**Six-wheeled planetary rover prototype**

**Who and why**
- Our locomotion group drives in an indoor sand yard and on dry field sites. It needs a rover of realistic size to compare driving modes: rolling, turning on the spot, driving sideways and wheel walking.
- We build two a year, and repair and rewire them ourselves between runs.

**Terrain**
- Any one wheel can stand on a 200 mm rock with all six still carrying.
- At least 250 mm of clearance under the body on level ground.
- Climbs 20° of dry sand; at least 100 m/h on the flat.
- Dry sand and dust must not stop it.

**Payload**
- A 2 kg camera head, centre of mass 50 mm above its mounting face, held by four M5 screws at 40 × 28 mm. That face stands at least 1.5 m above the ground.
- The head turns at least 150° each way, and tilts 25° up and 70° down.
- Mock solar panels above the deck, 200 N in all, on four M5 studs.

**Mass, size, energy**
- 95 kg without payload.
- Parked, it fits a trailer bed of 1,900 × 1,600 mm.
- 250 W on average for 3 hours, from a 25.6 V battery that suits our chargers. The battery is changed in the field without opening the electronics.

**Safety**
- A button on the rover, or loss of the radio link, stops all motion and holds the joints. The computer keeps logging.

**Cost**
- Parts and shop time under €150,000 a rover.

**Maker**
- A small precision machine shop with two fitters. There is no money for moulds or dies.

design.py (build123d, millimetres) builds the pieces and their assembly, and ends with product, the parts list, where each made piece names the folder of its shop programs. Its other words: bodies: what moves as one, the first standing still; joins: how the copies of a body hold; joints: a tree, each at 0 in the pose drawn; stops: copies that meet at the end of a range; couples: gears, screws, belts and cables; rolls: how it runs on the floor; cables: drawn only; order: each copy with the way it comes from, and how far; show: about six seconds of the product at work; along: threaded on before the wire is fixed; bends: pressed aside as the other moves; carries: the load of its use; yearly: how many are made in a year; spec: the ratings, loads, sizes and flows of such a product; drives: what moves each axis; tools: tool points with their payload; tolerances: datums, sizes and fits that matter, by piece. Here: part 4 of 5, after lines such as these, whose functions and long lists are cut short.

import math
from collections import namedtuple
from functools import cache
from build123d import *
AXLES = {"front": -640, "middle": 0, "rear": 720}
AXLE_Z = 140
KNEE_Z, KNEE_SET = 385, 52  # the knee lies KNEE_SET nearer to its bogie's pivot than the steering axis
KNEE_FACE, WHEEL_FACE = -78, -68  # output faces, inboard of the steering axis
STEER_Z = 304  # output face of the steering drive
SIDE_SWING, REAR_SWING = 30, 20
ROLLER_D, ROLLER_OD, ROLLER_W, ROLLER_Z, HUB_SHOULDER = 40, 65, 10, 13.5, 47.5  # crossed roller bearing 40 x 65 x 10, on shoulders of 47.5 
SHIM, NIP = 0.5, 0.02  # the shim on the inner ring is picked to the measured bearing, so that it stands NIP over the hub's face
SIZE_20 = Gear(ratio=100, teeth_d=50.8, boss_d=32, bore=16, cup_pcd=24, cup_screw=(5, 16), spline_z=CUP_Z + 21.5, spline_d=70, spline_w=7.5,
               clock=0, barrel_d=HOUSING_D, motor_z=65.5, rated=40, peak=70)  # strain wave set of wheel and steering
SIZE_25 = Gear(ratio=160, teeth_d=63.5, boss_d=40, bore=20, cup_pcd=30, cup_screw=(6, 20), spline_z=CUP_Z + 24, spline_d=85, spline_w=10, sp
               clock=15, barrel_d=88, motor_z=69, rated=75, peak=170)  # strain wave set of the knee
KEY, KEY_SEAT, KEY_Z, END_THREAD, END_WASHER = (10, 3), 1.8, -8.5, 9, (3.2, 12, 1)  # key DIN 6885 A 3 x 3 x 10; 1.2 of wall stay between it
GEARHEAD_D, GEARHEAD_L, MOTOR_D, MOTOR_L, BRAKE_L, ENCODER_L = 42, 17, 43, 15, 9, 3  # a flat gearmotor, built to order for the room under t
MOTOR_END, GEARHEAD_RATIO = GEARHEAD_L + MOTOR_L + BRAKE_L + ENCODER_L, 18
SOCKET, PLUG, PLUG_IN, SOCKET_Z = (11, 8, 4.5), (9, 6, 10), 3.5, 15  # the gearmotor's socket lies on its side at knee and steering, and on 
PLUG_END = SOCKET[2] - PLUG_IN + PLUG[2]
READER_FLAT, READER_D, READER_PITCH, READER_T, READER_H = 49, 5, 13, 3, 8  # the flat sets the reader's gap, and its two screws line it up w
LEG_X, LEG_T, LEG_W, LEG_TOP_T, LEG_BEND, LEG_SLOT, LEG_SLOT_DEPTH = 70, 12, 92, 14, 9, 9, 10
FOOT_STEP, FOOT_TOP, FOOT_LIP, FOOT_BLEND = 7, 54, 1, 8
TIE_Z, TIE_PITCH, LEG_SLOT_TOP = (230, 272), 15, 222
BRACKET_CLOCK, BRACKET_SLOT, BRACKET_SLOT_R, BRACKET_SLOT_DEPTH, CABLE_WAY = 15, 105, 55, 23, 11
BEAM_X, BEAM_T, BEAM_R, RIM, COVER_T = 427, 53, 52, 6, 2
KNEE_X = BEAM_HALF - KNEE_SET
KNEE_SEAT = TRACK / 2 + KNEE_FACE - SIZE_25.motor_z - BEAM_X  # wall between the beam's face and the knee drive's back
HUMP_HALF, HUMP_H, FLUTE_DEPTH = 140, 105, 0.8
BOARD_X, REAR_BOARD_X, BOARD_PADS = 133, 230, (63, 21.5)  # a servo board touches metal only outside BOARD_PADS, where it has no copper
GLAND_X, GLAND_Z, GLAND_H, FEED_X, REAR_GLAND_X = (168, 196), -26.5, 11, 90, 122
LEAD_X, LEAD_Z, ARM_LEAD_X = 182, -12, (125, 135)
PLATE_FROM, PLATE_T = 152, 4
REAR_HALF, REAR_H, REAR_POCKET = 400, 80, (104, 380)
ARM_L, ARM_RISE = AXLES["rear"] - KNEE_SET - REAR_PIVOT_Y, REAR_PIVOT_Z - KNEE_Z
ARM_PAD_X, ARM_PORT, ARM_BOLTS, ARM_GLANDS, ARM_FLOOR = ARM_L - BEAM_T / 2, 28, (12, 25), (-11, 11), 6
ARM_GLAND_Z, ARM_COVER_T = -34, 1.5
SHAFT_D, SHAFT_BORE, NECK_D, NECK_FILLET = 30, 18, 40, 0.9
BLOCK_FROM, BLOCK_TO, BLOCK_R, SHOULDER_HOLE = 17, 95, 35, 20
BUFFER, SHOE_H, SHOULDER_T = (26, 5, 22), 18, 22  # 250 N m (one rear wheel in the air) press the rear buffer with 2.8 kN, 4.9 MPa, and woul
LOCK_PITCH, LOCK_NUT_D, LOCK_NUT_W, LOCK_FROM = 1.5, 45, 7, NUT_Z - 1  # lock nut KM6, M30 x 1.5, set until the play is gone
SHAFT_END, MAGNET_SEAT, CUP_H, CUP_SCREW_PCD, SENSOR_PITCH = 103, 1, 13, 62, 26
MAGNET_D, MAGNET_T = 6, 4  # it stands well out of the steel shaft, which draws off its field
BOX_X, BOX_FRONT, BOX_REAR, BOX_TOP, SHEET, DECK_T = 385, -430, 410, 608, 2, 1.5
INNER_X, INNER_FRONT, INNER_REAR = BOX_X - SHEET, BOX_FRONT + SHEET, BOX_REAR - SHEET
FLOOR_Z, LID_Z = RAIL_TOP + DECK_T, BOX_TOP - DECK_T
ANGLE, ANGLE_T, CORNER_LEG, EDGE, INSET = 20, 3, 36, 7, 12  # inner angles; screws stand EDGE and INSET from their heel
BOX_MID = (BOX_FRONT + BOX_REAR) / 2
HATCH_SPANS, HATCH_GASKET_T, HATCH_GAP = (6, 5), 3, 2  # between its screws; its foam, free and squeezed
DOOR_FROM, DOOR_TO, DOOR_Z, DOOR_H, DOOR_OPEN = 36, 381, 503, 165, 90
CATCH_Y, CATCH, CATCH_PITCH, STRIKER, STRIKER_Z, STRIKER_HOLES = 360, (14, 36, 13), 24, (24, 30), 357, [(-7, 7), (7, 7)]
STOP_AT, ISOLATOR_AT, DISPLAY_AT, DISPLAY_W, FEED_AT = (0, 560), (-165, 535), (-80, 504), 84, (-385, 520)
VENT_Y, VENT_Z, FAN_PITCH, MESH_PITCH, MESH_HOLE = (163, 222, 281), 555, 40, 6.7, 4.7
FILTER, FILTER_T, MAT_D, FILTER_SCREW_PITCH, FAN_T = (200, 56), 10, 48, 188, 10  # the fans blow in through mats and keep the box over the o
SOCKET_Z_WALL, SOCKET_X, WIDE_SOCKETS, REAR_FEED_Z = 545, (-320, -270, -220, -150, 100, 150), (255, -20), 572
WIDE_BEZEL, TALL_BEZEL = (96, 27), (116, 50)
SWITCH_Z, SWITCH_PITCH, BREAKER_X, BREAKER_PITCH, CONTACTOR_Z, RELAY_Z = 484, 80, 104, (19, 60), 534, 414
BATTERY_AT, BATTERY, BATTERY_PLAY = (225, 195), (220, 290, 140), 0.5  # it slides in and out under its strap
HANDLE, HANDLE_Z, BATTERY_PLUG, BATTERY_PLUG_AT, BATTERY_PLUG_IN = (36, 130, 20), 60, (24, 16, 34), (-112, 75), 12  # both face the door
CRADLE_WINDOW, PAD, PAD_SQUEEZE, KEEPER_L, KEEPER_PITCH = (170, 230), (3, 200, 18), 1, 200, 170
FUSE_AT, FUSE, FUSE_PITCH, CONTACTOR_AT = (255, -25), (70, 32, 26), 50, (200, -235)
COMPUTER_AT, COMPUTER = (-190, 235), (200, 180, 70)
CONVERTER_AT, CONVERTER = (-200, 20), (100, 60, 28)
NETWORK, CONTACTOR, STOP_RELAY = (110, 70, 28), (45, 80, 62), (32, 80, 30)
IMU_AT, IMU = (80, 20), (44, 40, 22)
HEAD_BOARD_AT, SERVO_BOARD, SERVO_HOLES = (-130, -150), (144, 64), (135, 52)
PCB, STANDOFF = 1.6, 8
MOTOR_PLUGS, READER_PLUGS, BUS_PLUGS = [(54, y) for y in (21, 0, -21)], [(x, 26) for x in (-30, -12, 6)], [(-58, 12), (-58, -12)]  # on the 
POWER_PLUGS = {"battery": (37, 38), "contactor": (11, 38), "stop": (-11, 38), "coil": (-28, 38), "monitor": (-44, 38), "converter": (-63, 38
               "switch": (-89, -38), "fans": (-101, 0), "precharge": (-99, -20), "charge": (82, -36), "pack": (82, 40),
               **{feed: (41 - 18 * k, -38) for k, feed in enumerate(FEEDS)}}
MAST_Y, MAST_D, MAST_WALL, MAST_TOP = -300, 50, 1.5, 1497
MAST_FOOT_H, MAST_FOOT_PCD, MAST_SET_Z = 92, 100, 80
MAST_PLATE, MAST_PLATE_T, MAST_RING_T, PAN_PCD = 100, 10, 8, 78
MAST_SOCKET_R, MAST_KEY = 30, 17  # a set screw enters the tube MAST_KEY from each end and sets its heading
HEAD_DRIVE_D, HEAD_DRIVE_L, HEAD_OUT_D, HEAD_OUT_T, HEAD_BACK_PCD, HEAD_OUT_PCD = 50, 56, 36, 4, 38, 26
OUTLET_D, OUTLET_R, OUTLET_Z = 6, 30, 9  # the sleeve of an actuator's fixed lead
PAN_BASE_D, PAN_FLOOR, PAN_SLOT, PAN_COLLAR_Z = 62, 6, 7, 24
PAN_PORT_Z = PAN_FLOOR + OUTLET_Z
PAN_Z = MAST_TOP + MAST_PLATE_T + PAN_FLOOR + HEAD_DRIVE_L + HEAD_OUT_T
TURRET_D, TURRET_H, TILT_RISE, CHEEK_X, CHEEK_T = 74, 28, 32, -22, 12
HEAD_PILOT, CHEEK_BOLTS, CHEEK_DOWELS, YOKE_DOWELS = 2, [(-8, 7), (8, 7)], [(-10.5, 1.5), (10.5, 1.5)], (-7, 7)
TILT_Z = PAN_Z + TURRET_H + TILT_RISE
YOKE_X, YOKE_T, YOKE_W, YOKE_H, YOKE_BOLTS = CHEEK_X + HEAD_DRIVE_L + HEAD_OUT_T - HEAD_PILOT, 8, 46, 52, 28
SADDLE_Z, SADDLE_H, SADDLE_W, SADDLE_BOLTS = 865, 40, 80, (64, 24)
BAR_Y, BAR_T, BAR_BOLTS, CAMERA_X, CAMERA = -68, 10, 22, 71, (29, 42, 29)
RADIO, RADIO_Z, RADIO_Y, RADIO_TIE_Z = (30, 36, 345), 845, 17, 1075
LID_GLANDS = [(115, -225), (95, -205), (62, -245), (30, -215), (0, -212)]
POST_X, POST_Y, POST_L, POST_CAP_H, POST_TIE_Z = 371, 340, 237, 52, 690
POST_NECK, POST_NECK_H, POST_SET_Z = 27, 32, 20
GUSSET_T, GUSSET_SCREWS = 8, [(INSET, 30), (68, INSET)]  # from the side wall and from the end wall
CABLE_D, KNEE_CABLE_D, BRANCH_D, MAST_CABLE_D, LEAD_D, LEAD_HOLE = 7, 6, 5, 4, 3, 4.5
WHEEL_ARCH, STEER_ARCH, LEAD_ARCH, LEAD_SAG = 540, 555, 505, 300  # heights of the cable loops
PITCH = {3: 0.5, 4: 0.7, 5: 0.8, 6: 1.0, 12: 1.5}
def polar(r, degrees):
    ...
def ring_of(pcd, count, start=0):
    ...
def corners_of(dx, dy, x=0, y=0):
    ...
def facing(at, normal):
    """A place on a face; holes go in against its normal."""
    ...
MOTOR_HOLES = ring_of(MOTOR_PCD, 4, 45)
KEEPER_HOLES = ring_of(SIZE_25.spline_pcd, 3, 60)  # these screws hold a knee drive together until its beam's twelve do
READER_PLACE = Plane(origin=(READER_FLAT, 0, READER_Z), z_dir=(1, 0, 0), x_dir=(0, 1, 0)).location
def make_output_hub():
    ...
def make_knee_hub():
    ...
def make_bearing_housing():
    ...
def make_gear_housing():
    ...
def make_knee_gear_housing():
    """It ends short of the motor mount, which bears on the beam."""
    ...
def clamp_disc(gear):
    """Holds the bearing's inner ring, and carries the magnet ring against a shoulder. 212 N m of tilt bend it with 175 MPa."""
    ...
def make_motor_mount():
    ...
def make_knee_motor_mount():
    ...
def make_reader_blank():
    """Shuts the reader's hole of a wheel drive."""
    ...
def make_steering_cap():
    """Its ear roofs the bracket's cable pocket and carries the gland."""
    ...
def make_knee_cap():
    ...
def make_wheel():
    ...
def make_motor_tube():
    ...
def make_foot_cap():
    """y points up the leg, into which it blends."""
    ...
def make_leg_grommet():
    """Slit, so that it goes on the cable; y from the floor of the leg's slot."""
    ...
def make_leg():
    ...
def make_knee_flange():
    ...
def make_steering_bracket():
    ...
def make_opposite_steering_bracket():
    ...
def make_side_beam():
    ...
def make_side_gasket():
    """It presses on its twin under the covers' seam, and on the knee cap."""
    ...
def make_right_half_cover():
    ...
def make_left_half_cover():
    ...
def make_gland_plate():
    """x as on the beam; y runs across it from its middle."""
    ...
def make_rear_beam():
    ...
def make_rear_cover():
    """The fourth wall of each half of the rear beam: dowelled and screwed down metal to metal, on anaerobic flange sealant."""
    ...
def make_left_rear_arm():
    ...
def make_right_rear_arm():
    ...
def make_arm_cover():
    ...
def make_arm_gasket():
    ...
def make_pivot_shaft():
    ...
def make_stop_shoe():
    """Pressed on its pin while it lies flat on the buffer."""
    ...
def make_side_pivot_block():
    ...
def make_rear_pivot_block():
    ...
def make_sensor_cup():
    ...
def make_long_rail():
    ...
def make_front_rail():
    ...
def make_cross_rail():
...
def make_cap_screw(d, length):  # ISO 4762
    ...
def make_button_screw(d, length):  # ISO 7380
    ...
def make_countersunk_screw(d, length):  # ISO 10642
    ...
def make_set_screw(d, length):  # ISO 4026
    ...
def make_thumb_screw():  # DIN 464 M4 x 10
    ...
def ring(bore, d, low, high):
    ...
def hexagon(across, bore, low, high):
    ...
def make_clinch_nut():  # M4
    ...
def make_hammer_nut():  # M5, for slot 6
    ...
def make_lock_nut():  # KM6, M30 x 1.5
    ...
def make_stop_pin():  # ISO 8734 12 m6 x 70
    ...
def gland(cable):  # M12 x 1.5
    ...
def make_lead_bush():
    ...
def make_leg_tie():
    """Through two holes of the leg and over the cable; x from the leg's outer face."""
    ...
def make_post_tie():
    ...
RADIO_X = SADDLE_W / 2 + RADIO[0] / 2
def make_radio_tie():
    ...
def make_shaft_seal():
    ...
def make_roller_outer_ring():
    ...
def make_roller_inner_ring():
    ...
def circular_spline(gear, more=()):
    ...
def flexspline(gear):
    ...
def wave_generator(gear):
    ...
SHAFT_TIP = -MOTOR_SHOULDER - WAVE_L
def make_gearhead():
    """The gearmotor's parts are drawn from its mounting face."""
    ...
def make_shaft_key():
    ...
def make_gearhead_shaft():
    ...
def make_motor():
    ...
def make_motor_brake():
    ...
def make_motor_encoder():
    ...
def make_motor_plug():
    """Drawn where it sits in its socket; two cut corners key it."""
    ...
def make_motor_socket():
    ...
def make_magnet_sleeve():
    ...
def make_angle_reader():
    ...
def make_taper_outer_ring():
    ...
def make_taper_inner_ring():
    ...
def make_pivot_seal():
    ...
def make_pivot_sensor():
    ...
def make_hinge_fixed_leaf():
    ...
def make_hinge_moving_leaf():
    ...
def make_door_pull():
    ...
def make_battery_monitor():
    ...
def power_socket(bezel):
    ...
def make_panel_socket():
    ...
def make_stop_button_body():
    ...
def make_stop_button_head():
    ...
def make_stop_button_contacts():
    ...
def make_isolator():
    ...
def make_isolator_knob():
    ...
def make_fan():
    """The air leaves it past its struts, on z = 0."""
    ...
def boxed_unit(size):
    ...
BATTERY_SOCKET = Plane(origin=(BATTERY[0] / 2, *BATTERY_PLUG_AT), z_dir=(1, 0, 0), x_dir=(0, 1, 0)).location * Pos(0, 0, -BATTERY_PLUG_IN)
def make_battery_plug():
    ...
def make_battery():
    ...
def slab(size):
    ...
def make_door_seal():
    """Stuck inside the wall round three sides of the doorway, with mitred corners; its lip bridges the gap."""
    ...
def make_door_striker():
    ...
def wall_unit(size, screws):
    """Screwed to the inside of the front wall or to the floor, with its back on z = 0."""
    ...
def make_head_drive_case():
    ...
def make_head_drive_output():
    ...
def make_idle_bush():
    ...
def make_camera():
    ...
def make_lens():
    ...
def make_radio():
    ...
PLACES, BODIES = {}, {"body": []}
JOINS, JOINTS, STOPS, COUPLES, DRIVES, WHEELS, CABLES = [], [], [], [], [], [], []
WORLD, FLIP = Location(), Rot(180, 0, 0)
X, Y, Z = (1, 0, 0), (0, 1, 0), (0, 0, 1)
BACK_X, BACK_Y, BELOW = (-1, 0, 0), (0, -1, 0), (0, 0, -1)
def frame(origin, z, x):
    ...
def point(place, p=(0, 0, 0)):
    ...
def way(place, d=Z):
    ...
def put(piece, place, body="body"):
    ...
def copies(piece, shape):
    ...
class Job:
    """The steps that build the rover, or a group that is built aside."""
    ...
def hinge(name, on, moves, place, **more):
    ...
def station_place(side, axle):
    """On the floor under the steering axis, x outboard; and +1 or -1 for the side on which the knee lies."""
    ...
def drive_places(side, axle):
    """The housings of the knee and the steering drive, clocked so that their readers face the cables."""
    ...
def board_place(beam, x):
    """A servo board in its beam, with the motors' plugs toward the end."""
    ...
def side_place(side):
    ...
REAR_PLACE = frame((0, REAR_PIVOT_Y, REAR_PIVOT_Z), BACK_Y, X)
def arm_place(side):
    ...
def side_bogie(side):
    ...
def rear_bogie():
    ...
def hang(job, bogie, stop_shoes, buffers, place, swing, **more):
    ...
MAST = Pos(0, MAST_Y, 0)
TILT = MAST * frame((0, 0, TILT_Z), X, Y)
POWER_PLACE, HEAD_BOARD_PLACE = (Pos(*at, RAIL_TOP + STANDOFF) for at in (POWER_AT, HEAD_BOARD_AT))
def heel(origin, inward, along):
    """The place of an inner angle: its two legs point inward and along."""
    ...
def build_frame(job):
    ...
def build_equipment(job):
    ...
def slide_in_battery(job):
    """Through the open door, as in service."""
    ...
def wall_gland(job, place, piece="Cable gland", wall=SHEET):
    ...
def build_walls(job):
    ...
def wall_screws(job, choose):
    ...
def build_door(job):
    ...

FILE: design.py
def build_lid(job):
    group = Job("lid")
    lid = group.fit("Lid", Pos(0, 0, LID_Z))
    group.several("Clinch nut", [Pos(x, y, LID_Z) * FLIP for x, y in HATCH_SCREWS], join=(lid, "press"))
    group.several("End angle", [heel((0, y, LID_Z), (0, s, 0), BELOW) for y, s in ((INNER_FRONT, 1), (INNER_REAR, -1))], side=Y)
    group.several("Side angle", [heel((s * INNER_X, BOX_MID, LID_Z), (-s, 0, 0), BELOW) for s in (-1, 1)], side=Y)
    group.screws("Button screw M3x6", WORLD, LID_SCREWS, BOX_TOP)
    for s in (-1, 1):
        for y, t in ((INNER_FRONT, 1), (INNER_REAR, -1)):
            group.fit("Post gusset", heel((s * INNER_X, y, LID_Z - ANGLE_T - GUSSET_T * (s != t)), (-s, 0, 0), (0, t, 0)), side=(0, 0, s * t))
    group.screws("Button screw M3x12", WORLD, GUSSET_BOLTS, BOX_TOP)
    posts = group.several("Post", [Pos(x, y, BOX_TOP) for x, y in POSTS])
    group.screws("Cap screw M5x25", WORLD, POSTS, LID_Z - ANGLE_T - GUSSET_T, under=True)
    front_left = max(POSTS, key=lambda p: p[0] - p[1])
    band = put("Post tie", Pos(*front_left, POST_TIE_Z))
    group.bring([band], in_place="tied")
    JOINS.append([band, posts[POSTS.index(front_left)], "tie"])
    group.several("Post stud", [Pos(x, y, BOX_TOP + POST_L + 80) for x, y in POSTS])
    caps = [Pos(x, y, BOX_TOP + POST_L) * Rot(0, 0, heading) for (x, y), heading in zip(POSTS, (270, 180, 0, 90))]
    group.several("Post cap", caps, travel=90)
    for cap in caps:
        group.fit("Set screw M4x10", cap * facing((POST_NECK / 2 - 1, 0, POST_SET_Z), X), travel=20)
    group.fit("Mast foot", MAST * Pos(0, 0, BOX_TOP))
    group.fit("Mast ring", MAST * Pos(0, 0, LID_Z) * FLIP)
    group.screws("Cap screw M6x16", WORLD, MAST_FOOT_BOLTS, BOX_TOP + 6)
    for x, y in LID_GLANDS:
        wall_gland(group, Pos(x, y, BOX_TOP), "Lead gland", DECK_T)
    job.take(group, list(Z))
    wall_screws(job, lambda points: [p for p in points if p[1] > LID_Z - ANGLE])


def head_drive(job, name, place, on, moves, **limits):
    parts = [put("Head drive case", place, on), put("Head drive output", place, moves)]
    job.bring(parts, way(place), 70)
    hinge(name, on, moves, place, **limits)
    DRIVES.append({"joint": name, "by": parts, "rated": 3, "peak": 4.8, "speed": 30, "brake": True})


def build_mast(job):
    tube = job.fit("Mast tube", MAST * Pos(0, 0, MAST_TOP - MAST_L), travel=380)
    job.fit("Set screw M6x8", MAST * facing((0, MAST_SOCKET_R, MAST_TOP - MAST_L + MAST_KEY), Y), travel=20)
    for a in (30, 150, 270):
        job.fit("Set screw M6x8", MAST * Pos(0, 0, BOX_TOP) * facing((*polar(MAST_D / 2 + 8, a), MAST_SET_Z), (*polar(1, a), 0)), travel=20)
    top = MAST * Pos(0, 0, MAST_TOP)
    job.fit("Mast plate", top, join=(tube, "glue"))
    job.fit("Set screw M6x8", top * facing((0, MAST_SOCKET_R, -MAST_KEY), Y), travel=20)
    pan, base = Job("pan unit"), top * Pos(0, 0, MAST_PLATE_T)
    cup = pan.fit("Pan base", base)
    head_drive(pan, "pan", base * Pos(0, 0, PAN_FLOOR) * Rot(0, 0, 90), "body", "turret", range=[-170, 170])
    pan.screws("Cap screw M3x8", base, ring_of(HEAD_BACK_PCD, 4, 45), 3.5, under=True)
    job.take(pan, list(Z))
    job.screws("Cap screw M4x12", base, ring_of(PAN_PCD, 4, 45), 4)
    job.fit("Pan collar", base * Pos(0, 0, PAN_COLLAR_Z), travel=50, join=(cup, "glue"))
    turret, spot = Job("turret"), MAST * Pos(0, 0, PAN_Z)
    puck = turret.fit("Pan turret", spot, "turret")
    turret.several("Dowel 3x10", [spot * Pos(x, y, TURRET_H - 5) for x, y in on_turret(CHEEK_DOWELS)], "turret", travel=15, join=(puck, "press"))
    cheek = TILT * Pos(0, 0, CHEEK_X) * Rot(0, 180, 0)
    fixed = turret.fit("Tilt cheek", cheek, "turret", Y)
    turret.screws("Cap screw M4x16", spot, on_turret(CHEEK_BOLTS), TURRET_H - 8, "turret", under=True)
    job.take(turret, list(Z))
    job.screws("Cap screw M3x12", spot, ring_of(HEAD_OUT_PCD, 4, 45), 6, "turret")
    head_drive(job, "tilt", TILT * Pos(0, 0, CHEEK_X), "turret", "head", range=[-30, 80])
    job.screws("Cap screw M3x12", cheek, ring_of(HEAD_BACK_PCD, 4, 45), CHEEK_T / 2, "turret")
    job.fit("Tilt pin", cheek * Pos(0, 0, HEAD_PILOT), "turret", travel=25, join=(fixed, "press"))
    idle, arm = Job("idle arm"), TILT * Pos(0, 0, -YOKE_X - YOKE_T)
    idle.fit("Idle bush", arm, "head", join=(idle.fit("Idle yoke arm", arm, "head"), "press"))
    job.take(idle, list(BACK_X))
    driven = job.fit("Driven yoke arm", TILT * Pos(0, 0, YOKE_X), "head")
    job.screws("Cap screw M3x12", TILT, ring_of(HEAD_OUT_PCD, 4, 45), YOKE_X + YOKE_T, "head")
    plate = MAST * Pos(0, 0, TILT_Z + YOKE_H)
    job.several("Dowel 3x10", [plate * Pos(YOKE_X + YOKE_T / 2, y, -5) for y in YOKE_DOWELS], "head", travel=15, join=(driven, "press"))
    job.fit("Head plate", plate, "head")
    job.screws("Button screw M4x16", plate, corners_of(2 * YOKE_X + YOKE_T, YOKE_BOLTS), YOKE_T, "head")

    spot = MAST * Pos(0, 0, SADDLE_Z)
    for piece, side in (("Camera saddle", BACK_Y), ("Saddle cap", Y)):
        job.fit(piece, spot, side=side, join=(tube, "clamp"))
    job.several("Cap screw M5x40", [spot * facing((x, 32, z), Y) for x, z in SADDLE_HOLES], travel=55)
    stereo, bar = Job("stereo cameras"), spot * Pos(0, BAR_Y, SADDLE_H)
    stereo.fit("Camera bar", bar)
    for s in (-1, 1):
        camera = bar * Pos(s * CAMERA_X, 0, BAR_T)
        stereo.bring([put("Camera", camera), put("Lens", camera * frame((0, -CAMERA[1] / 2, CAMERA[2] / 2), BACK_Y, X))], list(Z))
    stereo.screws("Cap screw M3x14", bar, CAMERA_SCREWS, 0, under=True)
    job.take(stereo, list(Z))
    job.screws("Cap screw M5x20", bar, [(s * BAR_BOLTS / 2, 0) for s in (-1, 1)], BAR_T)
    radio = job.fit("Radio", MAST * Pos(RADIO_X, RADIO_Y, RADIO_Z), side=X)
    job.several("Cap screw M3x35", [spot * facing((SADDLE_W / 2 + RADIO[0], y, SADDLE_H / 2), X) for y in RADIO_BOLTS], travel=45)
    tie = put("Radio tie", MAST * Pos(0, 0, RADIO_TIE_Z))
    job.bring([tie], in_place="tied")
    JOINS.extend([[tie, radio, "tie"], [tie, tube, "tie"]])


def build_rover():
    job = Job()
    buffers = build_frame(job)
    build_equipment(job)
    build_walls(job)
    hang(job, *side_bogie(1), buffers[0], side_place(1), SIDE_SWING, after={"door": -DOOR_OPEN})  # the door is shut for driving
    hang(job, *side_bogie(-1), buffers[1], side_place(-1), SIDE_SWING)
    hang(job, *rear_bogie(), buffers[2], REAR_PLACE, REAR_SWING)
    build_door(job)
    build_lid(job)
    build_mast(job)
    job.fit("Hatch gasket", Pos(0, 0, BOX_TOP))
    job.fit("Hatch", Pos(0, 0, BOX_TOP + HATCH_GAP))
    job.screws("Button screw M4x8", WORLD, HATCH_SCREWS, BOX_TOP + HATCH_GAP + DECK_T)
    slide_in_battery(job)
    return job.steps


ORDER = build_rover()


# ---------------------------------------------------------------- cables

PALE, RED, DARK, BLUE = "#d6d4cf plastic", "red plastic", "black rubber", "blue plastic"


def laid(body, d, corners):
    """Points and headings of a cable that runs from corner to corner, with bends of 3.2 diameters."""
    spots = [Vector(c) for c in corners]
    ways = [(b - a).normalized() for a, b in zip(spots, spots[1:])]
    run = [(spots[0], ways[0])]
    for corner, before, after in zip(spots[1:], ways, ways[1:]):
        half = math.radians(before.get_angle(after)) / 2
        reach = 3.2 * d * math.tan(half)
        crown = [(corner + (after - before).normalized() * reach * math.tan(half / 2), before + after)] if half > 0.5 else []
        run += [(corner - before * reach, before), *crown, (corner + after * reach, after)] if half > 0.01 else []
    return [loose(body, p, w) for p, w in run + [(spots[-1], ways[-1])]]


def loose(body, at, heading):
    return [body, [round(v, 2) for v in at], [round(v, 4) for v in Vector(heading).normalized()]]


def arched(first, body, z, second):
    """Two runs and the free loop between them, which turns at the height z."""
    a, b = Vector(*first[-1][1][:2], z), Vector(*second[0][1][:2], z)
    return [*first, loose(body, (a + b) / 2, b - a), *second]


def cable(d, finish, through):
    CABLES.append({"d": d, "finish": finish, "through": through})


def wire(d, finish, *corners):
    """Inside the box."""
    cable(d, finish, laid("body", d, corners))


def within(place, *points):
    return [point(place, p) for p in points]


PLUG_R, KNEE_PLUG_Z = MOTOR_D / 2 + PLUG_END, SOCKET_Z - KNEE_SEAT


def beam_ways(side, axle):
    """Corners from the servo board to where each cable leaves the beam: wheel, steering, knee, the knee's and the steering's reader."""
    if axle == "rear":
        s, beam, board, top, under = side, arm_place(side), board_place(REAR_PLACE, side * REAR_BOARD_X), ARM_RISE + REAR_H / 2, ARM_RISE - REAR_H / 2
        port = lambda x, y: (ARM_PAD_X + x, ARM_RISE + y, BEAM_X - REAR_BOARD_X - SERVO_BOARD[0] / 2)
        ways = [[port(x, 4), (ARM_PAD_X + x, ARM_RISE + 4, ARM_GLAND_Z), (ARM_PAD_X + g, top - 3, ARM_GLAND_Z), (ARM_PAD_X + g, top + GLAND_H, ARM_GLAND_Z)] for x, g in zip((-4.5, 4.5), ARM_GLANDS)]
        ways += [[port(0, -5), (ARM_PAD_X, ARM_RISE - 5, -28), (85, 0, KNEE_PLUG_Z), (PLUG_R, 0, KNEE_PLUG_Z)],
                 [port(-8, -4), (ARM_PAD_X - 8, ARM_RISE - 4, ARM_GLAND_Z), (ARM_LEAD_X[0], top - 20, ARM_GLAND_Z), (ARM_LEAD_X[0], top + 5, ARM_GLAND_Z)],
                 [port(7, -5), (ARM_PAD_X + 7, ARM_RISE - 5, -42), (ARM_LEAD_X[1], under + 16, ARM_GLAND_Z), (ARM_LEAD_X[1], under - 5, ARM_GLAND_Z)]]
    else:
        s = side if axle == "front" else -side
        beam, board, top = side_place(side), board_place(side_place(side), s * BOARD_X), BEAM_R + PLATE_T
        ways = [[(x, y, GLAND_Z), (x, top + GLAND_H, GLAND_Z)] for x, y in zip(GLAND_X[::-1], (38, 0))]
        ways += [[(BOARD_X + MOTOR_PLUGS[1][0], 0, KNEE_PLUG_Z), (KNEE_X - PLUG_R, 0, KNEE_PLUG_Z)], [(LEAD_X, 30, LEAD_Z), (LEAD_X, top + 5, LEAD_Z)], [(LEAD_X, -36, GLAND_Z), (LEAD_X, -BEAM_R - 5, GLAND_Z)]]
    motors = MOTOR_PLUGS[::s]
    plugs = [motors[0], motors[2], motors[1], *READER_PLUGS[1:]]
    return [[point(board, (*plug, PCB)), *within(beam, *[(s * x, y, z) for x, y, z in corners])] for plug, corners in zip(plugs, ways)]


def station_cables(side, axle):
    hand_name = "left" if side > 0 else "right"
    bogie, knee, leg = f"{'rear' if axle == 'rear' else hand_name} bogie", f"{axle} {hand_name} bracket", f"{axle} {hand_name} leg"
    place, hand = station_place(side, axle)
    to_wheel, to_steering, to_knee, knee_lead, steering_lead = beam_ways(side, axle)
    tied, sunk = LEG_X + LEG_T + CABLE_D / 2 + 0.5, LEG_X + LEG_T - LEG_SLOT_DEPTH / 2
    down = within(place, (tied, 0, KNEE_Z), (tied, 0, LEG_SLOT_TOP), (sunk, 0, AXLE_Z + FOOT_TOP + 2), (sunk, 0, AXLE_Z), (WHEEL_FACE + SIZE_20.motor_z + MOTOR_END + PLUG_END, 0, AXLE_Z))
    cable(CABLE_D, PALE, arched(laid(bogie, CABLE_D, to_wheel), knee, WHEEL_ARCH, laid(leg, CABLE_D, down)))
    slot, low = polar(BRACKET_SLOT_R, hand * BRACKET_SLOT), STEER_Z + SIZE_20.motor_z + SOCKET_Z
    down = within(place, (*slot, KNEE_Z + 80), (*slot, low), (*polar(PLUG_R, hand * BRACKET_SLOT), low))
    cable(CABLE_D, PALE, arched(laid(bogie, CABLE_D, to_steering), knee, STEER_ARCH, laid(knee, CABLE_D, down)))
    cable(KNEE_CABLE_D, PALE, laid(bogie, KNEE_CABLE_D, to_knee))
    readers = [within(case * READER_PLACE, (0, 0, READER_H + 11), (0, 0, READER_H)) for case in drive_places(side, axle)]
    cable(LEAD_D, PALE, arched(laid(bogie, LEAD_D, knee_lead), bogie, LEAD_ARCH, laid(bogie, LEAD_D, readers[0])))
    outer, inner = readers[1]
    cable(LEAD_D, PALE, arched(laid(bogie, LEAD_D, steering_lead), bogie, LEAD_SAG, laid(knee, LEAD_D, [[*outer[:2], LEAD_SAG + 20], outer, inner])))

def plug(name, z=None):
    """A plug of the power board, or the place at the height z over it."""
    x, y, top = point(POWER_PLACE, (*POWER_PLUGS[name], PCB))
    return x, y, z or top


def rising(name, z):
    return plug(name), plug(name, z)


def onto(board, at, z):
    """Down from the height z onto a plug of a servo board in the box."""
    x, y, top = point(board, (*at, PCB))
    return (x, y, z), (x, y, top)


def bogie_feeds():
    """A side beam's cable has a pair of motor cores for each of its two stations, and forks at both ends: to two plugs, and to two boards."""
    y, z = FEED_AT
    for side, name in ((1, "left"), (-1, "right")):
        bogie, beam = f"{name} bogie", side_place(side)
        out, reach = side * (BOX_X + GLAND_H + 28), BOARD_X + BUS_PLUGS[0][0]
        front, middle = ([*within(beam, (0, 70, GLAND_Z), (s * reach, 70, GLAND_Z), (s * reach, 32, GLAND_Z)), point(board_place(beam, s * BOARD_X), (*BUS_PLUGS[s < 0], PCB))] for s in (side, -side))
        box = [*rising(f"front {name}", z), (side * 300, -240, z), (side * 300, y, z), (out, y, z), (out, y, z + 30)]
        cable(CABLE_D, PALE, arched(laid("body", CABLE_D, box), "body", z + 66, laid(bogie, CABLE_D, [point(beam, (0, HUMP_H + 50, GLAND_Z)), *front])))
        wire(BRANCH_D, PALE, *rising(f"middle {name}", 400), plug(f"front {name}", 450))
        cable(BRANCH_D, PALE, laid(bogie, BRANCH_D, [point(beam, (0, HUMP_H - RIM, GLAND_Z)), *middle]))
        x, out = side * FEED_X, BOX_REAR + GLAND_H + 28
        box = [*rising(f"rear {name}", REAR_FEED_Z), (x, -60, REAR_FEED_Z), (x, out, REAR_FEED_Z), (x, out, REAR_FEED_Z + 28)]
        down = within(REAR_PLACE, (side * REAR_GLAND_X, REAR_H, GLAND_Z), (side * REAR_GLAND_X, 0, GLAND_Z), (side * (REAR_BOARD_X - 72), 0, GLAND_Z))
        cable(CABLE_D, PALE, arched(laid("body", CABLE_D, box), "body", REAR_FEED_Z + 62, laid("rear bogie", CABLE_D, [*down, point(board_place(REAR_PLACE, side * REAR_BOARD_X), (*BUS_PLUGS[0], PCB))])))


def hanging(points):
    """A free cable on the body through these points."""
    spots = [Vector(p) for p in points]
    return [loose("body", b, (b - a).normalized() + (c - b).normalized()) for a, b, c in zip(spots, spots[1:], spots[2:])]


def mast_cables():
    d, port_y = MAST_CABLE_D, INNER_FRONT + NETWORK[2]
    back, eye = MAST_Y + BAR_Y + CAMERA[1] / 2, SADDLE_Z + SADDLE_H + BAR_T + CAMERA[2] / 2
    pan_z, radio = MAST_TOP + MAST_PLATE_T + PAN_PORT_Z, (RADIO_X, MAST_Y + RADIO_Y)
    to_switch = lambda x, z: [(45, -350, z), (x, port_y + 25, z), (x, port_y, z)]
    leads = [(RED, "body", [(CAMERA_X, back, eye), (CAMERA_X, back + 6, eye)], [(105, -315, 945), (132, -262, 925), (130, -250, 845), (114, -235, 720)], to_switch(45, SWITCH_Z + 20)),
             (RED, "body", [(-CAMERA_X, back, eye), (-CAMERA_X, back + 40, eye)], [(-45, -255, 915), (20, -245, 860), (48, -245, 800), (92, -215, 690)], to_switch(25, SWITCH_Z)),
             ("white plastic", "body", [(*radio, RADIO_Z), (*radio, RADIO_Z - 10)], [(44, -290, 770), (56, -258, 690)], to_switch(5, SWITCH_Z - 20)),
             (DARK, "turret", [(CHEEK_X + OUTLET_Z, MAST_Y + r, TILT_Z) for r in (OUTLET_R, 45)], [(25, -215, 1580), (40, -235, 1470), (60, -258, 1385), (130, -260, 1230), (146, -258, 1155), (82, -252, 1055), (60, -240, 910), (36, -220, 740)], None),
             (DARK, "body", [(0, MAST_Y + r, pan_z) for r in (OUTLET_R, 50)], [(20, -228, 1488), (50, -256, 1360), (32, -252, 1230), (8, -240, 950), (0, -218, 740)], None)]
    for k, ((finish, body, start, free, inside), (x, y)) in enumerate(zip(leads, LID_GLANDS)):
        inside = inside or onto(HEAD_BOARD_PLACE, MOTOR_PLUGS[k - 3], 370 + 10 * k)
        top = (x, y, BOX_TOP + GLAND_H + 10)
        cable(d, finish, [*laid(body, d, start), *hanging([start[-1], *free, top]), *laid("body", d, [top, (x, y, inside[0][2]), *inside])])


def box_wiring():
    plus, minus = [Vector(point(Pos(*BATTERY_AT, FLOOR_Z + SHEET) * BATTERY_SOCKET, (-BATTERY_PLUG[0] / 2, 0, BATTERY_PLUG[2] - back))) for back in (14, 6)]
    fuse_in, fuse_out = [Vector(FUSE_AT[0] + s * FUSE_PITCH / 2, FUSE_AT[1], FLOOR_Z + FUSE[2]) for s in (1, -1)]
    relay, contactor, port = INNER_FRONT + STOP_RELAY[2], INNER_FRONT + CONTACTOR[2], INNER_FRONT + NETWORK[2]
    second = lambda dx, dy, z: [(CONTACTOR_AT[0] + dx, CONTACTOR_AT[1] + dy, h) for h in (z, FLOOR_Z + CONTACTOR[2])]
    lever, (y, z) = BOX_X - 44, ISOLATOR_AT
    wire(6, RED, plus, plus + (0, -50, 0), (fuse_in.X, fuse_in.Y, plus.Z), fuse_in)
    wire(6, RED, fuse_out, fuse_out + (0, 0, 90), (255, y - 10, z), (lever, y - 10, z))
    wire(6, RED, *rising("pack", 400), (fuse_out.X, fuse_out.Y - 8, 400), fuse_out + (0, -8, 0))  # charging current, on the battery's side of the isolator
    wire(6, RED, (lever, y + 10, z), (290, y + 10, z), plug("battery", 480), plug("battery"))
    wire(6, DARK, minus, minus + (0, -70, 0), plug("battery", 440), plug("battery"))
    wire(6, RED, *rising("contactor", CONTACTOR_Z + 15), (BREAKER_X, contactor + 60, CONTACTOR_Z + 15), (BREAKER_X, contactor, CONTACTOR_Z + 15))  # through both contactors and back
    wire(6, RED, (BREAKER_X, contactor, CONTACTOR_Z - 15), (BREAKER_X, contactor + 40, CONTACTOR_Z - 15), *second(15, 0, CONTACTOR_Z - 15))
    wire(6, RED, *rising("contactor", 460), *second(-15, 0, 460))
    wire(6, RED, *rising("precharge", 485), *second(15, 8, 485))  # from between the contactors
    wire(4, DARK, *rising("coil", CONTACTOR_Z), (BREAKER_X + 14, contactor + 40, CONTACTOR_Z), (BREAKER_X + 14, contactor, CONTACTOR_Z))
    wire(4, DARK, *rising("coil", 435), *second(0, 14, 435))
    wire(4, DARK, *rising("relay", RELAY_Z - 25), (BREAKER_X, -280, RELAY_Z - 25), (BREAKER_X, relay, RELAY_Z - 25))
    wire(4, DARK, (BREAKER_X, relay, RELAY_Z + 25), (BREAKER_X, contactor + 30, RELAY_Z + 25), (BREAKER_X - 14, contactor + 30, CONTACTOR_Z), (BREAKER_X - 14, contactor, CONTACTOR_Z))  # mirror contacts
    wire(4, DARK, (BREAKER_X + 8, relay, RELAY_Z + 25), (BREAKER_X + 8, contactor, RELAY_Z + 25), *second(0, -14, RELAY_Z + 25))
    wire(5, BLUE, (-20, port, SWITCH_Z), (-20, port + 45, SWITCH_Z), (BREAKER_X, port + 45, RELAY_Z), (BREAKER_X, relay, RELAY_Z))  # the radio stop's heartbeat
    wire(4, "yellow plastic", *rising("stop", STOP_AT[1]), (290, *STOP_AT), (BOX_X - 47, *STOP_AT))
    wire(4, DARK, *rising("monitor", DISPLAY_AT[1]), (310, *DISPLAY_AT), (BOX_X - 24, *DISPLAY_AT))
    top = FLOOR_Z + CONVERTER[2]
    wire(6, DARK, *rising("converter", 410), (*CONVERTER_AT, 410), (*CONVERTER_AT, top))
    (x, y), top = COMPUTER_AT, FLOOR_Z + COMPUTER[2]
    wire(6, DARK, *rising("computer", 450), (x + 70, y - 70, 450), (x + 70, y - 70, top))
    wire(4, DARK, *rising("switch", 425), (-50, -230, 425), (-45, port + 25, SWITCH_Z - 20), (-45, port, SWITCH_Z - 20))
    wire(5, BLUE, (-45, port, SWITCH_Z + 15), (-45, port + 40, SWITCH_Z + 15), (x, y - 70, SWITCH_Z + 15), (x, y - 70, top))
    wire(3, DARK, (*IMU_AT, FLOOR_Z + IMU[2]), (*IMU_AT, 435), (x + 40, y - 70, 435), (x + 40, y - 70, top))
    wire(6, PALE, *rising("head", 395), *onto(HEAD_BOARD_PLACE, BUS_PLUGS[0], 395))
    for y in VENT_Y:
        wire(2, DARK, *rising("fans", 545), (330, y, VENT_Z), (INNER_X - FILTER_T - SHEET - FAN_T, y, VENT_Z))
    for place, at, z in zip((side_place(-1), side_place(1), REAR_PLACE), READER_PLUGS, (402, 412, 470)):
        start, out = within(place, (0, 0, BLOCK_TO + CUP_H + 11), (0, 0, BLOCK_TO + CUP_H + 45))
        wire(LEAD_D, DARK, start, out, (out[0] * 0.6, out[1] + (80 if out[1] < 0 else -80), z), *onto(HEAD_BOARD_PLACE, at, z))
    x, y = COMPUTER_AT
    for k, at in enumerate(SOCKET_X):  # network and USB
        wire(5, BLUE, (at, BOX_REAR - 26, SOCKET_Z_WALL), (at, BOX_REAR - 60, SOCKET_Z_WALL), (x - 75 + 30 * k, y + 60, 480), (x - 75 + 30 * k, y + 60, top))
    for at in WIDE_SOCKETS:  # charger and bench supply
        wire(6, DARK, (at, BOX_REAR - 26, SOCKET_Z_WALL), (at, BOX_REAR - 60, SOCKET_Z_WALL), plug("charge", 530), plug("charge"))


for rover_side in (1, -1):
    for rover_axle in AXLES:
        station_cables(rover_side, rover_axle)
bogie_feeds()
mast_cables()
box_wiring()


if __name__ == "__main__":
    assembly = Compound(children=[
        *copies("Front rail", make_front_rail()),  # Front rail
        *copies("Cross rail", make_cross_rail()),  # Cross rail
        *copies("Hammer nut", make_hammer_nut()),  # Hammer nut
        *copies("Long rail", make_long_rail()),  # Long rail
        *copies("Floor", make_floor()),  # Floor
        *copies("Clinch nut", make_clinch_nut()),  # Clinch nut
        *copies("Standoff", ring(3, 4.2, 0, STANDOFF)),  # Standoff
        *copies("End angle", make_end_angle()),  # End angle
        *copies("Side sill", make_side_sill()),  # Side sill
        *copies("Short sill", make_short_sill()),  # Short sill
        *copies("Rear sill", make_rear_sill()),  # Rear sill
        *copies("Pivot girder", make_pivot_girder()),  # Pivot girder
        *copies("Side pivot block", make_side_pivot_block()),  # Side pivot block
        *copies("Taper bearing outer ring", make_taper_outer_ring()),  # Taper bearing outer ring
        *copies("Taper bearing inner ring", make_taper_inner_ring()),  # Taper bearing inner ring
        *copies("Pivot seal", make_pivot_seal()),  # Pivot seal
        *copies("Pivot keel", make_pivot_keel()),  # Pivot keel
        *copies("Rear pivot block", make_rear_pivot_block()),  # Rear pivot block
        *copies("Battery cradle", make_battery_cradle()),  # Battery cradle
        *copies("Battery", make_battery()),  # Battery
        *copies("Battery strap", make_battery_strap()),  # Battery strap
        *copies("Battery pad", slab(PAD)),  # Battery pad
        *copies("Battery keeper", make_battery_keeper()),  # Battery keeper
        *copies("Thumb screw", make_thumb_screw()),  # Thumb screw
        *copies("Battery plug", make_battery_plug()),  # Battery plug
        *copies("Main fuse", wall_unit(FUSE, ring_of(FUSE_PITCH, 2))),  # Main fuse
        *copies("Computer", boxed_unit(COMPUTER)),  # Computer
        *copies("Converter", boxed_unit(CONVERTER)),  # Converter
        *copies("Inertial unit", boxed_unit(IMU)),  # Inertial unit
        *copies("Power board", make_power_board()),  # Power board
        *copies("Servo board", make_servo_board()),  # Servo board
        *copies("Front wall", make_front_wall()),  # Front wall
        *copies("Network switch", wall_unit(NETWORK, ring_of(SWITCH_PITCH, 2))),  # Network switch
        *copies("Contactor", wall_unit(CONTACTOR, corners_of(*BREAKER_PITCH))),  # Contactor
        *copies("Stop relay", wall_unit(STOP_RELAY, corners_of(*BREAKER_PITCH))),  # Stop relay
        *copies("Rear wall", make_rear_wall()),  # Rear wall
        *copies("Panel socket", make_panel_socket()),  # Panel socket
        *copies("Panel nut", hexagon(27, 22, 0, 5)),  # Panel nut
        *copies("Wide socket", power_socket(WIDE_BEZEL)),  # Wide socket
        *copies("Tall socket", power_socket(TALL_BEZEL)),  # Tall socket
        *copies("Nut M3", hexagon(5.5, 3, 0, 2.4)),  # Nut M3
        *copies("Cable gland", gland(CABLE_D)),  # Cable gland
        *copies("Gland nut", hexagon(15, 12, 0, 2.8)),  # Gland nut
        *copies("Corner angle", make_corner_angle()),  # Corner angle
        *copies("Right wall", make_right_wall()),  # Right wall
        *copies("Left wall", make_left_wall()),  # Left wall
        *copies("Side collar", make_side_collar()),  # Side collar
        *copies("Rear collar", make_rear_collar()),  # Rear collar
        *copies("Filter frame", make_filter_frame()),  # Filter frame
        *copies("Filter mat", make_filter_mat()),  # Filter mat
        *copies("Filter grille", make_filter_grille()),  # Filter grille
        *copies("Fan", make_fan()),  # Fan
        *copies("Nut M4", hexagon(7, 4, 0, 3.2)),  # Nut M4
        *copies("Battery monitor", make_battery_monitor()),  # Battery monitor
        *copies("Stop button body", make_stop_button_body()),  # Stop button body
        *copies("Stop button head", make_stop_button_head()),  # Stop button head
        *copies("Stop button contacts", make_stop_button_contacts()),  # Stop button contacts
        *copies("Isolator", make_isolator()),  # Isolator
        *copies("Isolator knob", make_isolator_knob()),  # Isolator knob
        *copies("Box stay", make_box_stay()),  # Box stay
        *copies("Side beam", make_side_beam()),  # Side beam
        *copies("Pivot shaft", make_pivot_shaft()),  # Pivot shaft
        *copies("Stop pin", make_stop_pin()),  # Stop pin
        *copies("Stop shoe", make_stop_shoe()),  # Stop shoe
        *copies("Side gasket", make_side_gasket()),  # Side gasket
        *copies("Right half cover", make_right_half_cover()),  # Right half cover
        *copies("Left half cover", make_left_half_cover()),  # Left half cover
        *copies("Gland plate", make_gland_plate()),  # Gland plate
        *copies("Lead bush", make_lead_bush()),  # Lead bush
        *copies("Bearing housing", make_bearing_housing()),  # Bearing housing
        *copies("Shaft seal", make_shaft_seal()),  # Shaft seal
        *copies("Roller bearing outer ring", make_roller_outer_ring()),  # Roller bearing outer ring
        *copies("Roller bearing inner ring", make_roller_inner_ring()),  # Roller bearing inner ring
        *copies("Output hub", make_output_hub()),  # Output hub
        *copies("Bearing shim", ring(ROLLER_D + 0.1, 50, 0, SHIM)),  # Bearing shim
        *copies("Clamp disc", clamp_disc(SIZE_20)),  # Clamp disc
        *copies("Magnet sleeve", make_magnet_sleeve()),  # Magnet sleeve
        *copies("Flexspline", flexspline(SIZE_20)),  # Flexspline
        *copies("Gear housing", make_gear_housing()),  # Gear housing
        *copies("Angle reader", make_angle_reader()),  # Angle reader
        *copies("Reader blank", make_reader_blank()),  # Reader blank
        *copies("Circular spline", circular_spline(SIZE_20)),  # Circular spline
        *copies("Gearhead", make_gearhead()),  # Gearhead
        *copies("Gearhead shaft", make_gearhead_shaft()),  # Gearhead shaft
        *copies("Motor", make_motor()),  # Motor
        *copies("Motor brake", make_motor_brake()),  # Motor brake
        *copies("Motor encoder", make_motor_encoder()),  # Motor encoder
        *copies("Motor socket", make_motor_socket()),  # Motor socket
        *copies("Motor plug", make_motor_plug()),  # Motor plug
        *copies("Motor mount", make_motor_mount()),  # Motor mount
        *copies("Wave generator", wave_generator(SIZE_20)),  # Wave generator
        *copies("Shaft key", make_shaft_key()),  # Shaft key
        *copies("Shaft end washer", ring(*END_WASHER[:2], 0, END_WASHER[2])),  # Shaft end washer
        *copies("Shaft end screw", make_button_screw(3, 8)),  # Shaft end screw
        *copies("Knee hub", make_knee_hub()),  # Knee hub
        *copies("Knee clamp disc", clamp_disc(SIZE_25)),  # Knee clamp disc
        *copies("Knee gear housing", make_knee_gear_housing()),  # Knee gear housing
        *copies("Knee flexspline", flexspline(SIZE_25)),  # Knee flexspline
        *copies("Knee circular spline", circular_spline(SIZE_25, KEEPER_HOLES)),  # Knee circular spline
        *copies("Knee motor mount", make_knee_motor_mount()),  # Knee motor mount
        *copies("Knee wave generator", wave_generator(SIZE_25)),  # Knee wave generator
        *copies("Knee cap", make_knee_cap()),  # Knee cap
        *copies("Steering bracket", make_steering_bracket()),  # Steering bracket
        *copies("Opposite steering bracket", make_opposite_steering_bracket()),  # Opposite steering bracket
        *copies("Knee flange", make_knee_flange()),  # Knee flange
        *copies("Leg", make_leg()),  # Leg
        *copies("Motor tube", make_motor_tube()),  # Motor tube
        *copies("Leg grommet", make_leg_grommet()),  # Leg grommet
        *copies("Foot cap", make_foot_cap()),  # Foot cap
        *copies("Wheel", make_wheel()),  # Wheel
        *copies("Leg tie", make_leg_tie()),  # Leg tie
        *copies("Steering cap", make_steering_cap()),  # Steering cap
        *copies("Stop buffer", slab(BUFFER)),  # Stop buffer
        *copies("Lock nut", make_lock_nut()),  # Lock nut
        *copies("Pivot magnet", ring(0, MAGNET_D, 0, MAGNET_T)),  # Pivot magnet
        *copies("Sensor cup", make_sensor_cup()),  # Sensor cup
        *copies("Pivot sensor", make_pivot_sensor()),  # Pivot sensor
        *copies("Rear beam", make_rear_beam()),  # Rear beam
        *copies("Rear cover", make_rear_cover()),  # Rear cover
        *copies("Left rear arm", make_left_rear_arm()),  # Left rear arm
        *copies("Arm gasket", make_arm_gasket()),  # Arm gasket
        *copies("Arm cover", make_arm_cover()),  # Arm cover
        *copies("Right rear arm", make_right_rear_arm()),  # Right rear arm
        *copies("Battery door", make_battery_door()),  # Battery door
        *copies("Door pull", make_door_pull()),  # Door pull
        *copies("Door seal", make_door_seal()),  # Door seal
        *copies("Sill gasket", make_sill_gasket()),  # Sill gasket
        *copies("Door catch", wall_unit(CATCH, ring_of(CATCH_PITCH, 2, 90))),  # Door catch
        *copies("Door striker", make_door_striker()),  # Door striker
        *copies("Hinge moving leaf", make_hinge_moving_leaf()),  # Hinge moving leaf
        *copies("Hinge fixed leaf", make_hinge_fixed_leaf()),  # Hinge fixed leaf
        *copies("Lid", make_lid()),  # Lid
        *copies("Hatch", make_hatch()),  # Hatch
        *copies("Hatch gasket", make_hatch_gasket()),  # Hatch gasket
        *copies("Side angle", make_side_angle()),  # Side angle
        *copies("Post gusset", make_post_gusset()),  # Post gusset
        *copies("Post", make_post()),  # Post
        *copies("Post tie", make_post_tie()),  # Post tie
        *copies("Post stud", ring(0, 5, -95, 0)),  # Post stud
        *copies("Post cap", make_post_cap()),  # Post cap
        *copies("Mast foot", make_mast_foot()),  # Mast foot
        *copies("Mast ring", make_mast_ring()),  # Mast ring
        *copies("Lead gland", gland(MAST_CABLE_D)),  # Lead gland
        *copies("Mast tube", make_mast_tube()),  # Mast tube
        *copies("Mast plate", make_mast_plate()),  # Mast plate
        *copies("Pan base", make_pan_base()),  # Pan base
        *copies("Head drive case", make_head_drive_case()),  # Head drive case
        *copies("Head drive output", make_head_drive_output()),  # Head drive output
        *copies("Pan collar", make_pan_collar()),  # Pan collar
        *copies("Pan turret", make_pan_turret()),  # Pan turret
        *copies("Tilt cheek", make_tilt_cheek()),  # Tilt cheek
        *copies("Tilt pin", ring(0, 6, 0, 20)),  # Tilt pin
        *copies("Idle yoke arm", make_idle_yoke_arm()),  # Idle yoke arm
        *copies("Idle bush", make_idle_bush()),  # Idle bush
        *copies("Driven yoke arm", make_driven_yoke_arm()),  # Driven yoke arm
        *copies("Head plate", make_head_plate()),  # Head plate
        *copies("Camera saddle", make_camera_saddle()),  # Camera saddle
        *copies("Saddle cap", make_saddle_cap()),  # Saddle cap
        *copies("Camera bar", make_camera_bar()),  # Camera bar
        *copies("Camera", make_camera()),  # Camera
        *copies("Lens", make_lens()),  # Lens
        *copies("Radio", make_radio()),  # Radio
        *copies("Radio tie", make_radio_tie()),  # Radio tie
        *copies("Dowel 3x10", ring(0, 3, 0, 10)),  # Dowel 3x10
        *copies("Dowel 6x12", ring(0, 6, 0, 12)),  # Dowel 6x12
        *copies("Dowel 6x16", ring(0, 6, 0, 16)),  # Dowel 6x16
        *copies("Dowel 8x20", ring(0, 8, 0, 20)),  # Dowel 8x20
        *copies("Button screw M3x6", make_button_screw(3, 6)),  # Button screw M3x6
        *copies("Button screw M3x8", make_button_screw(3, 8)),  # Button screw M3x8
        *copies("Button screw M3x12", make_button_screw(3, 12)),  # Button screw M3x12
        *copies("Button screw M4x8", make_button_screw(4, 8)),  # Button screw M4x8
        *copies("Button screw M4x10", make_button_screw(4, 10)),  # Button screw M4x10
        *copies("Button screw M4x12", make_button_screw(4, 12)),  # Button screw M4x12
        *copies("Button screw M4x16", make_button_screw(4, 16)),  # Button screw M4x16
        *copies("Button screw M4x20", make_button_screw(4, 20)),  # Button screw M4x20
        *copies("Button screw M5x6", make_button_screw(5, 6)),  # Button screw M5x6
        *copies("Button screw M5x25", make_button_screw(5, 25)),  # Button screw M5x25
        *copies("Button screw M5x30", make_button_screw(5, 30)),  # Button screw M5x30
        *copies("Cap screw M3x6", make_cap_screw(3, 6)),  # Cap screw M3x6
        *copies("Cap screw M3x8", make_cap_screw(3, 8)),  # Cap screw M3x8
        *copies("Cap screw M3x10", make_cap_screw(3, 10)),  # Cap screw M3x10
        *copies("Cap screw M3x12", make_cap_screw(3, 12)),  # Cap screw M3x12
        *copies("Cap screw M3x14", make_cap_screw(3, 14)),  # Cap screw M3x14
        *copies("Cap screw M3x16", make_cap_screw(3, 16)),  # Cap screw M3x16
        *copies("Cap screw M3x20", make_cap_screw(3, 20)),  # Cap screw M3x20
        *copies("Cap screw M3x35", make_cap_screw(3, 35)),  # Cap screw M3x35
        *copies("Cap screw M4x12", make_cap_screw(4, 12)),  # Cap screw M4x12
        *copies("Cap screw M4x16", make_cap_screw(4, 16)),  # Cap screw M4x16
        *copies("Cap screw M4x55", make_cap_screw(4, 55)),  # Cap screw M4x55
        *copies("Cap screw M5x16", make_cap_screw(5, 16)),  # Cap screw M5x16
        *copies("Cap screw M5x20", make_cap_screw(5, 20)),  # Cap screw M5x20
        *copies("Cap screw M5x25", make_cap_screw(5, 25)),  # Cap screw M5x25
        *copies("Cap screw M5x40", make_cap_screw(5, 40)),  # Cap screw M5x40
        *copies("Cap screw M5x45", make_cap_screw(5, 45)),  # Cap screw M5x45
        *copies("Cap screw M6x16", make_cap_screw(6, 16)),  # Cap screw M6x16
        *copies("Cap screw M6x20", make_cap_screw(6, 20)),  # Cap screw M6x20
        *copies("Cap screw M6x45", make_cap_screw(6, 45)),  # Cap screw M6x45
        *copies("Countersunk screw M4x12", make_countersunk_screw(4, 12)),  # Countersunk screw M4x12
        *copies("Set screw M4x10", make_set_screw(4, 10)),  # Set screw M4x10
        *copies("Set screw M6x8", make_set_screw(6, 8)),  # Set screw M6x8
    ])


def made(names, material, finish, **more):
    return {name: {"folder": name.lower().replace(" ", "_"), "material": material, "finish": finish, **more} for name in names.split(", ")}


def bought(name, material, finish, grams, threads=(), **more):
    return {"bought": name, "material": material, "finish": finish, "grams": grams, **({"threads": list(threads)} if threads else {}), **more}


def thread(d, pitch, start, end, male=False):
    return {"male": male, "d": d, "pitch": pitch, "from": list(start), "to": list(end)}


def tapped_at(points, d, z, depth):
    return [thread(d, PITCH[d], (x, y, z), (x, y, z + depth)) for x, y in points]


ALLOY, SHEET_ALLOY, PROFILE_ALLOY = "aluminium 6061-T6", "aluminium 5052-H32", "aluminium 6063-T6"
BRIGHT, BLACK, WHITE = "aluminium", "#18181a anodised aluminium", "white paint"
# Cap screws are class 12.9 with a zinc flake coat (those through the rails are drawn to 4 N m only), the others A2-70.
# Every screw, nut and set screw but those of hatch, filters and battery keeper is set with medium thread lock.
STANDARDS = {"Cap": "ISO4762", "Button": "ISO7380", "Countersunk": "ISO10642", "Set": "ISO4026"}
REDUCER = "strain wave reducer set, cup type, size 20, 100:1, keyed hub with Oldham coupling, 40 N m rated, 82 peak"
KNEE_REDUCER = "strain wave reducer set, high-torque cup type, size 25, 160:1, keyed hub with Oldham coupling, 87 N m rated, 229 peak"
GEARMOTOR = "flat brushless motor 24 V 30 W with planetary gearbox 18 to 1, spring-applied brake 24 V 0.1 N m, encoder (A, B and absolute PWM) and keyed socket"
ROLLERS = "crossed roller bearing 40 x 65 x 10, split outer ring, 10.6 kN"
TAPERS = "taper roller bearing 32006, 30 x 55 x 17"
HEAD_DRIVE = "rotary actuator 24 V 10 W, brushless, strain wave 100 to 1, 3 N m, with brake, motor encoder (A, B) and absolute output encoder (PWM)"
HINGE = "torque hinge 40 x 40, left, 0.5 N m, for M4"
STOP_BUTTON = "latching emergency stop switch for a 22 mm hole, 40 mm mushroom, two NC contacts 10 A"
ISOLATOR = "battery isolator switch 48 V 100 A, 22 mm panel hole"
CAMERA_UNIT = "machine vision camera 12 V 3 W, 90 frames a second, with wide C-mount lens"

PIECES = {
    **made("Bearing housing, Motor mount, Knee motor mount, Reader blank, Steering cap, Knee cap, Motor tube, Foot cap, Leg, Knee flange, Steering bracket, Opposite steering bracket", ALLOY, BRIGHT),
    **made("Side beam, Right half cover, Left half cover, Gland plate, Rear beam, Rear cover, Left rear arm, Right rear arm", ALLOY, BRIGHT),
    **made("Pivot girder, Pivot keel, Side pivot block, Rear pivot block, Stop shoe, Sensor cup", ALLOY, BRIGHT),
    **made("Mast ring, Mast plate, Camera bar", ALLOY, BRIGHT),
    **made("Gear housing, Knee gear housing, Mast tube, Pan base, Pan turret, Tilt cheek, Driven yoke arm, Idle yoke arm, Head plate, Camera saddle, Saddle cap", ALLOY, BLACK),
    **made("Output hub, Knee hub, Clamp disc, Knee clamp disc, Post gusset", "aluminium 7075-T6", BRIGHT),
    **made("Wheel", ALLOY, "#b5a67c anodised aluminium"),
    **made("Mast foot", ALLOY, WHITE),
    **made("Side gasket, Arm gasket, Hatch gasket, Sill gasket, Side collar, Rear collar", "foam", "black rubber"),  # closed-cell EPDM
    **made("Filter mat", "foam", "dark grey plastic"),  # open-cell polyurethane
    **made("Leg grommet", "rubber", "black rubber"),
    **made("Pivot shaft", "stainless steel 420", "stainless steel", threads=[thread(SHAFT_D, LOCK_PITCH, (0, 0, SHAFT_END), (0, 0, LOCK_FROM), male=True)]),  # from tempered bar (QT800, yield 600 MPa), cut as sold
    **made("Long rail, Front rail, Cross rail, Box stay, Post, End angle, Side angle, Side sill, Short sill, Rear sill, Corner angle, Battery keeper", PROFILE_ALLOY, BRIGHT),
    **made("Floor, Arm cover, Battery cradle, Battery strap, Filter grille", SHEET_ALLOY, BRIGHT),
    **made("Lid, Hatch, Front wall, Rear wall, Left wall, Right wall, Battery door", SHEET_ALLOY, WHITE),
    **made("Post cap", "acetal (POM)", "#efe8d8 plastic"),
    **made("Filter frame", "acetal (POM)", "black plastic"),
    **made("Pan collar", "ASA", "white plastic"),
    **made("Servo board, Power board", "FR4", "green"),
    **{name: {"bought": f"{STANDARDS[name.split()[0]]} {name.split()[-1]}", "finish": "zinc steel" if name.startswith("Cap") else "stainless steel"} for name in PLACES if " screw M" in name},
    "Nut M3": {"bought": "ISO4032 M3"},
    "Nut M4": {"bought": "ISO4032 M4"},
    "Clinch nut": {"bought": "CLINCH M4"},
    "Standoff": {"bought": f"STANDOFF M3x{STANDOFF}"},
    "Post stud": {"bought": "ROD M5x95"},
    "Stop pin": bought("hardened dowel pin 12 m6 x 70, steel, ISO 8734", "hardened steel", "ground steel", 62),
    "Tilt pin": {"bought": "ISO2338 6x20"},
    **{name: {"bought": f"ISO2338 {name.split()[-1]}"} for name in PLACES if name.startswith("Dowel")},
    "Thumb screw": bought("knurled thumb screw DIN 464 M4 x 10", "stainless steel 303", "stainless steel", 8, [thread(4, 0.7, (0, 0, 0), (0, 0, -10), male=True)]),
    "Pivot magnet": {"bought": f"MAGNET {MAGNET_D}x{MAGNET_T}"},  # magnetised across its diameter
    "Taper bearing outer ring": bought(TAPERS, "bearing steel", "ground steel", 56),
    "Taper bearing inner ring": bought(TAPERS, "bearing steel", "ground steel", 114),
    "Pivot seal": bought("rotary shaft seal 40 x 55 x 7, type AS, nbr", "rubber", "black rubber", 13),
    "Shaft key": bought("parallel key DIN6885 A 3 x 3 x 10, steel C45", "steel C45", "bright steel", 0.66),
    "Shaft end washer": bought("penny washer M3, 12 x 1, zinc steel", "mild steel", "zinc steel", 0.8),
    "Shaft end screw": bought("button screw ISO 7380 M3x8 with thread-locking patch", "stainless steel 304", "stainless steel", 0.6, [thread(3, 0.5, (0, 0, 0), (0, 0, -8), male=True)]),
    "Hammer nut": bought("hammer nut for profile 20, slot 6, M5, steel", "mild steel", "zinc steel", 1, tapped_at([(0, 0)], 5, 1.3, -4.4)),
    "Lock nut": bought("bearing lock nut KM6, M30x1.5, self-locking", "steel", "blackened steel", 43, [thread(SHAFT_D, LOCK_PITCH, (0, 0, 0), (0, 0, LOCK_NUT_W))]),
    "Cable gland": bought("EMC cable gland M12 x 1.5, cable 5 to 7 mm", "brass", "nickel-plated", 9, [thread(12, 1.5, (0, 0, 0), (0, 0, -6), male=True)]),
    "Gland nut": bought("hex lock nut M12x1.5, 15 across flats, 2.8 high", "brass", "nickel-plated", 1.5, tapped_at([(0, 0)], 12, 0, 2.8)),
    "Panel nut": bought("hex panel nut M22x1.5, 27 across flats", "PA6", "black plastic", 2, [thread(22, 1.5, (0, 0, 0), (0, 0, 5))]),
    "Lead gland": bought("EMC cable gland M12 x 1.5, cable 3 to 5 mm", "brass", "nickel-plated", 9, [thread(12, 1.5, (0, 0, 0), (0, 0, -6), male=True)]),

    "Lead bush": bought("push-in rubber grommet for a 4.5 mm hole, cable 3 mm", "rubber", "black rubber", 0.2),
    "Leg tie": bought("cable tie 3.6 x 140, nylon, 180 N", "PA6", "black plastic", 0.4, flexible=True),
    "Post tie": bought("cable tie 3.6 x 140, nylon, 180 N", "PA6", "black plastic", 0.4, flexible=True),
    "Radio tie": bought("cable tie 7.6 x 370, nylon, 540 N", "PA6", "white plastic", 5, flexible=True),
    "Stop buffer": bought("polyurethane buffer pad 26 x 22 x 5, 95 Shore A", "TPU", "black rubber", 3.4),
    "Shaft seal": bought("double-lip shaft sealing ring 50 x 58 x 4, type SD, nbr", "rubber", "black rubber", 4.5),
    "Roller bearing outer ring": bought(ROLLERS, "bearing steel", "ground steel", 93),
    "Roller bearing inner ring": bought(ROLLERS, "bearing steel", "ground steel", 67),
    "Circular spline": bought(REDUCER, "cast iron", "grey steel", 130),
    "Flexspline": bought(REDUCER, "alloy steel", "bright steel", 40),
    "Bearing shim": bought("shim ring 40 x 50 x 0.5, from a set in steps of 0.01", "spring steel", "grey steel", 2.8),
    "Wave generator": bought(REDUCER, "bearing steel", "bright steel", 100),
    "Knee circular spline": bought(KNEE_REDUCER, "cast iron", "grey steel", 180),
    "Knee flexspline": bought(KNEE_REDUCER, "alloy steel", "bright steel", 60),
    "Knee wave generator": bought(KNEE_REDUCER, "bearing steel", "bright steel", 180),
    "Gearhead": bought(GEARMOTOR, "steel", "grey steel", 126, tapped_at(MOTOR_HOLES, 3, 0, 7)),
    "Gearhead shaft": bought(GEARMOTOR, "steel", "bright steel", 12, tapped_at([(0, 0)], 3, SHAFT_TIP, END_THREAD)),
    "Motor": bought(GEARMOTOR, "steel", "blackened steel", 80),
    "Motor brake": bought(GEARMOTOR, "steel", "zinc steel", 35),
    "Motor encoder": bought(GEARMOTOR, "PBT", "blue plastic", 4),
    "Motor socket": bought(GEARMOTOR, "PBT", "black plastic", 1),
    "Motor plug": bought("keyed cable plug, 10 contacts of 2.8 A in two rows", "PBT", "black plastic", 1),
    "Magnet sleeve": bought("magnetic encoder ring 48 x 55 x 5, absolute track", "steel", "blackened steel", 20),
    "Angle reader": bought("magnetic encoder reader with two-hole flange, 5 V, absolute 14 bit (PWM)", "stainless steel 303", "stainless steel", 6),
    "Pivot sensor": bought("contactless angle sensor 5 V, 360 degrees", "PBT", "black plastic", 10),
    "Hinge fixed leaf": bought(HINGE, "zinc die-cast", "black paint", 38),
    "Hinge moving leaf": bought(HINGE, "zinc die-cast", "black paint", 27),
    "Door pull": bought("flush pull handle 59 x 26", "PA6", "black plastic", 9),
    "Door seal": bought("self-adhesive EPDM lip seal 14 x 1.5, from the roll", "rubber EPDM", "black rubber", 18),
    "Door catch": bought("magnetic catch 40 N, 36 x 14 x 13, with two M3 inserts", "PA6", "black plastic", 14, tapped_at(ring_of(CATCH_PITCH, 2, 90), 3, 0, 7)),
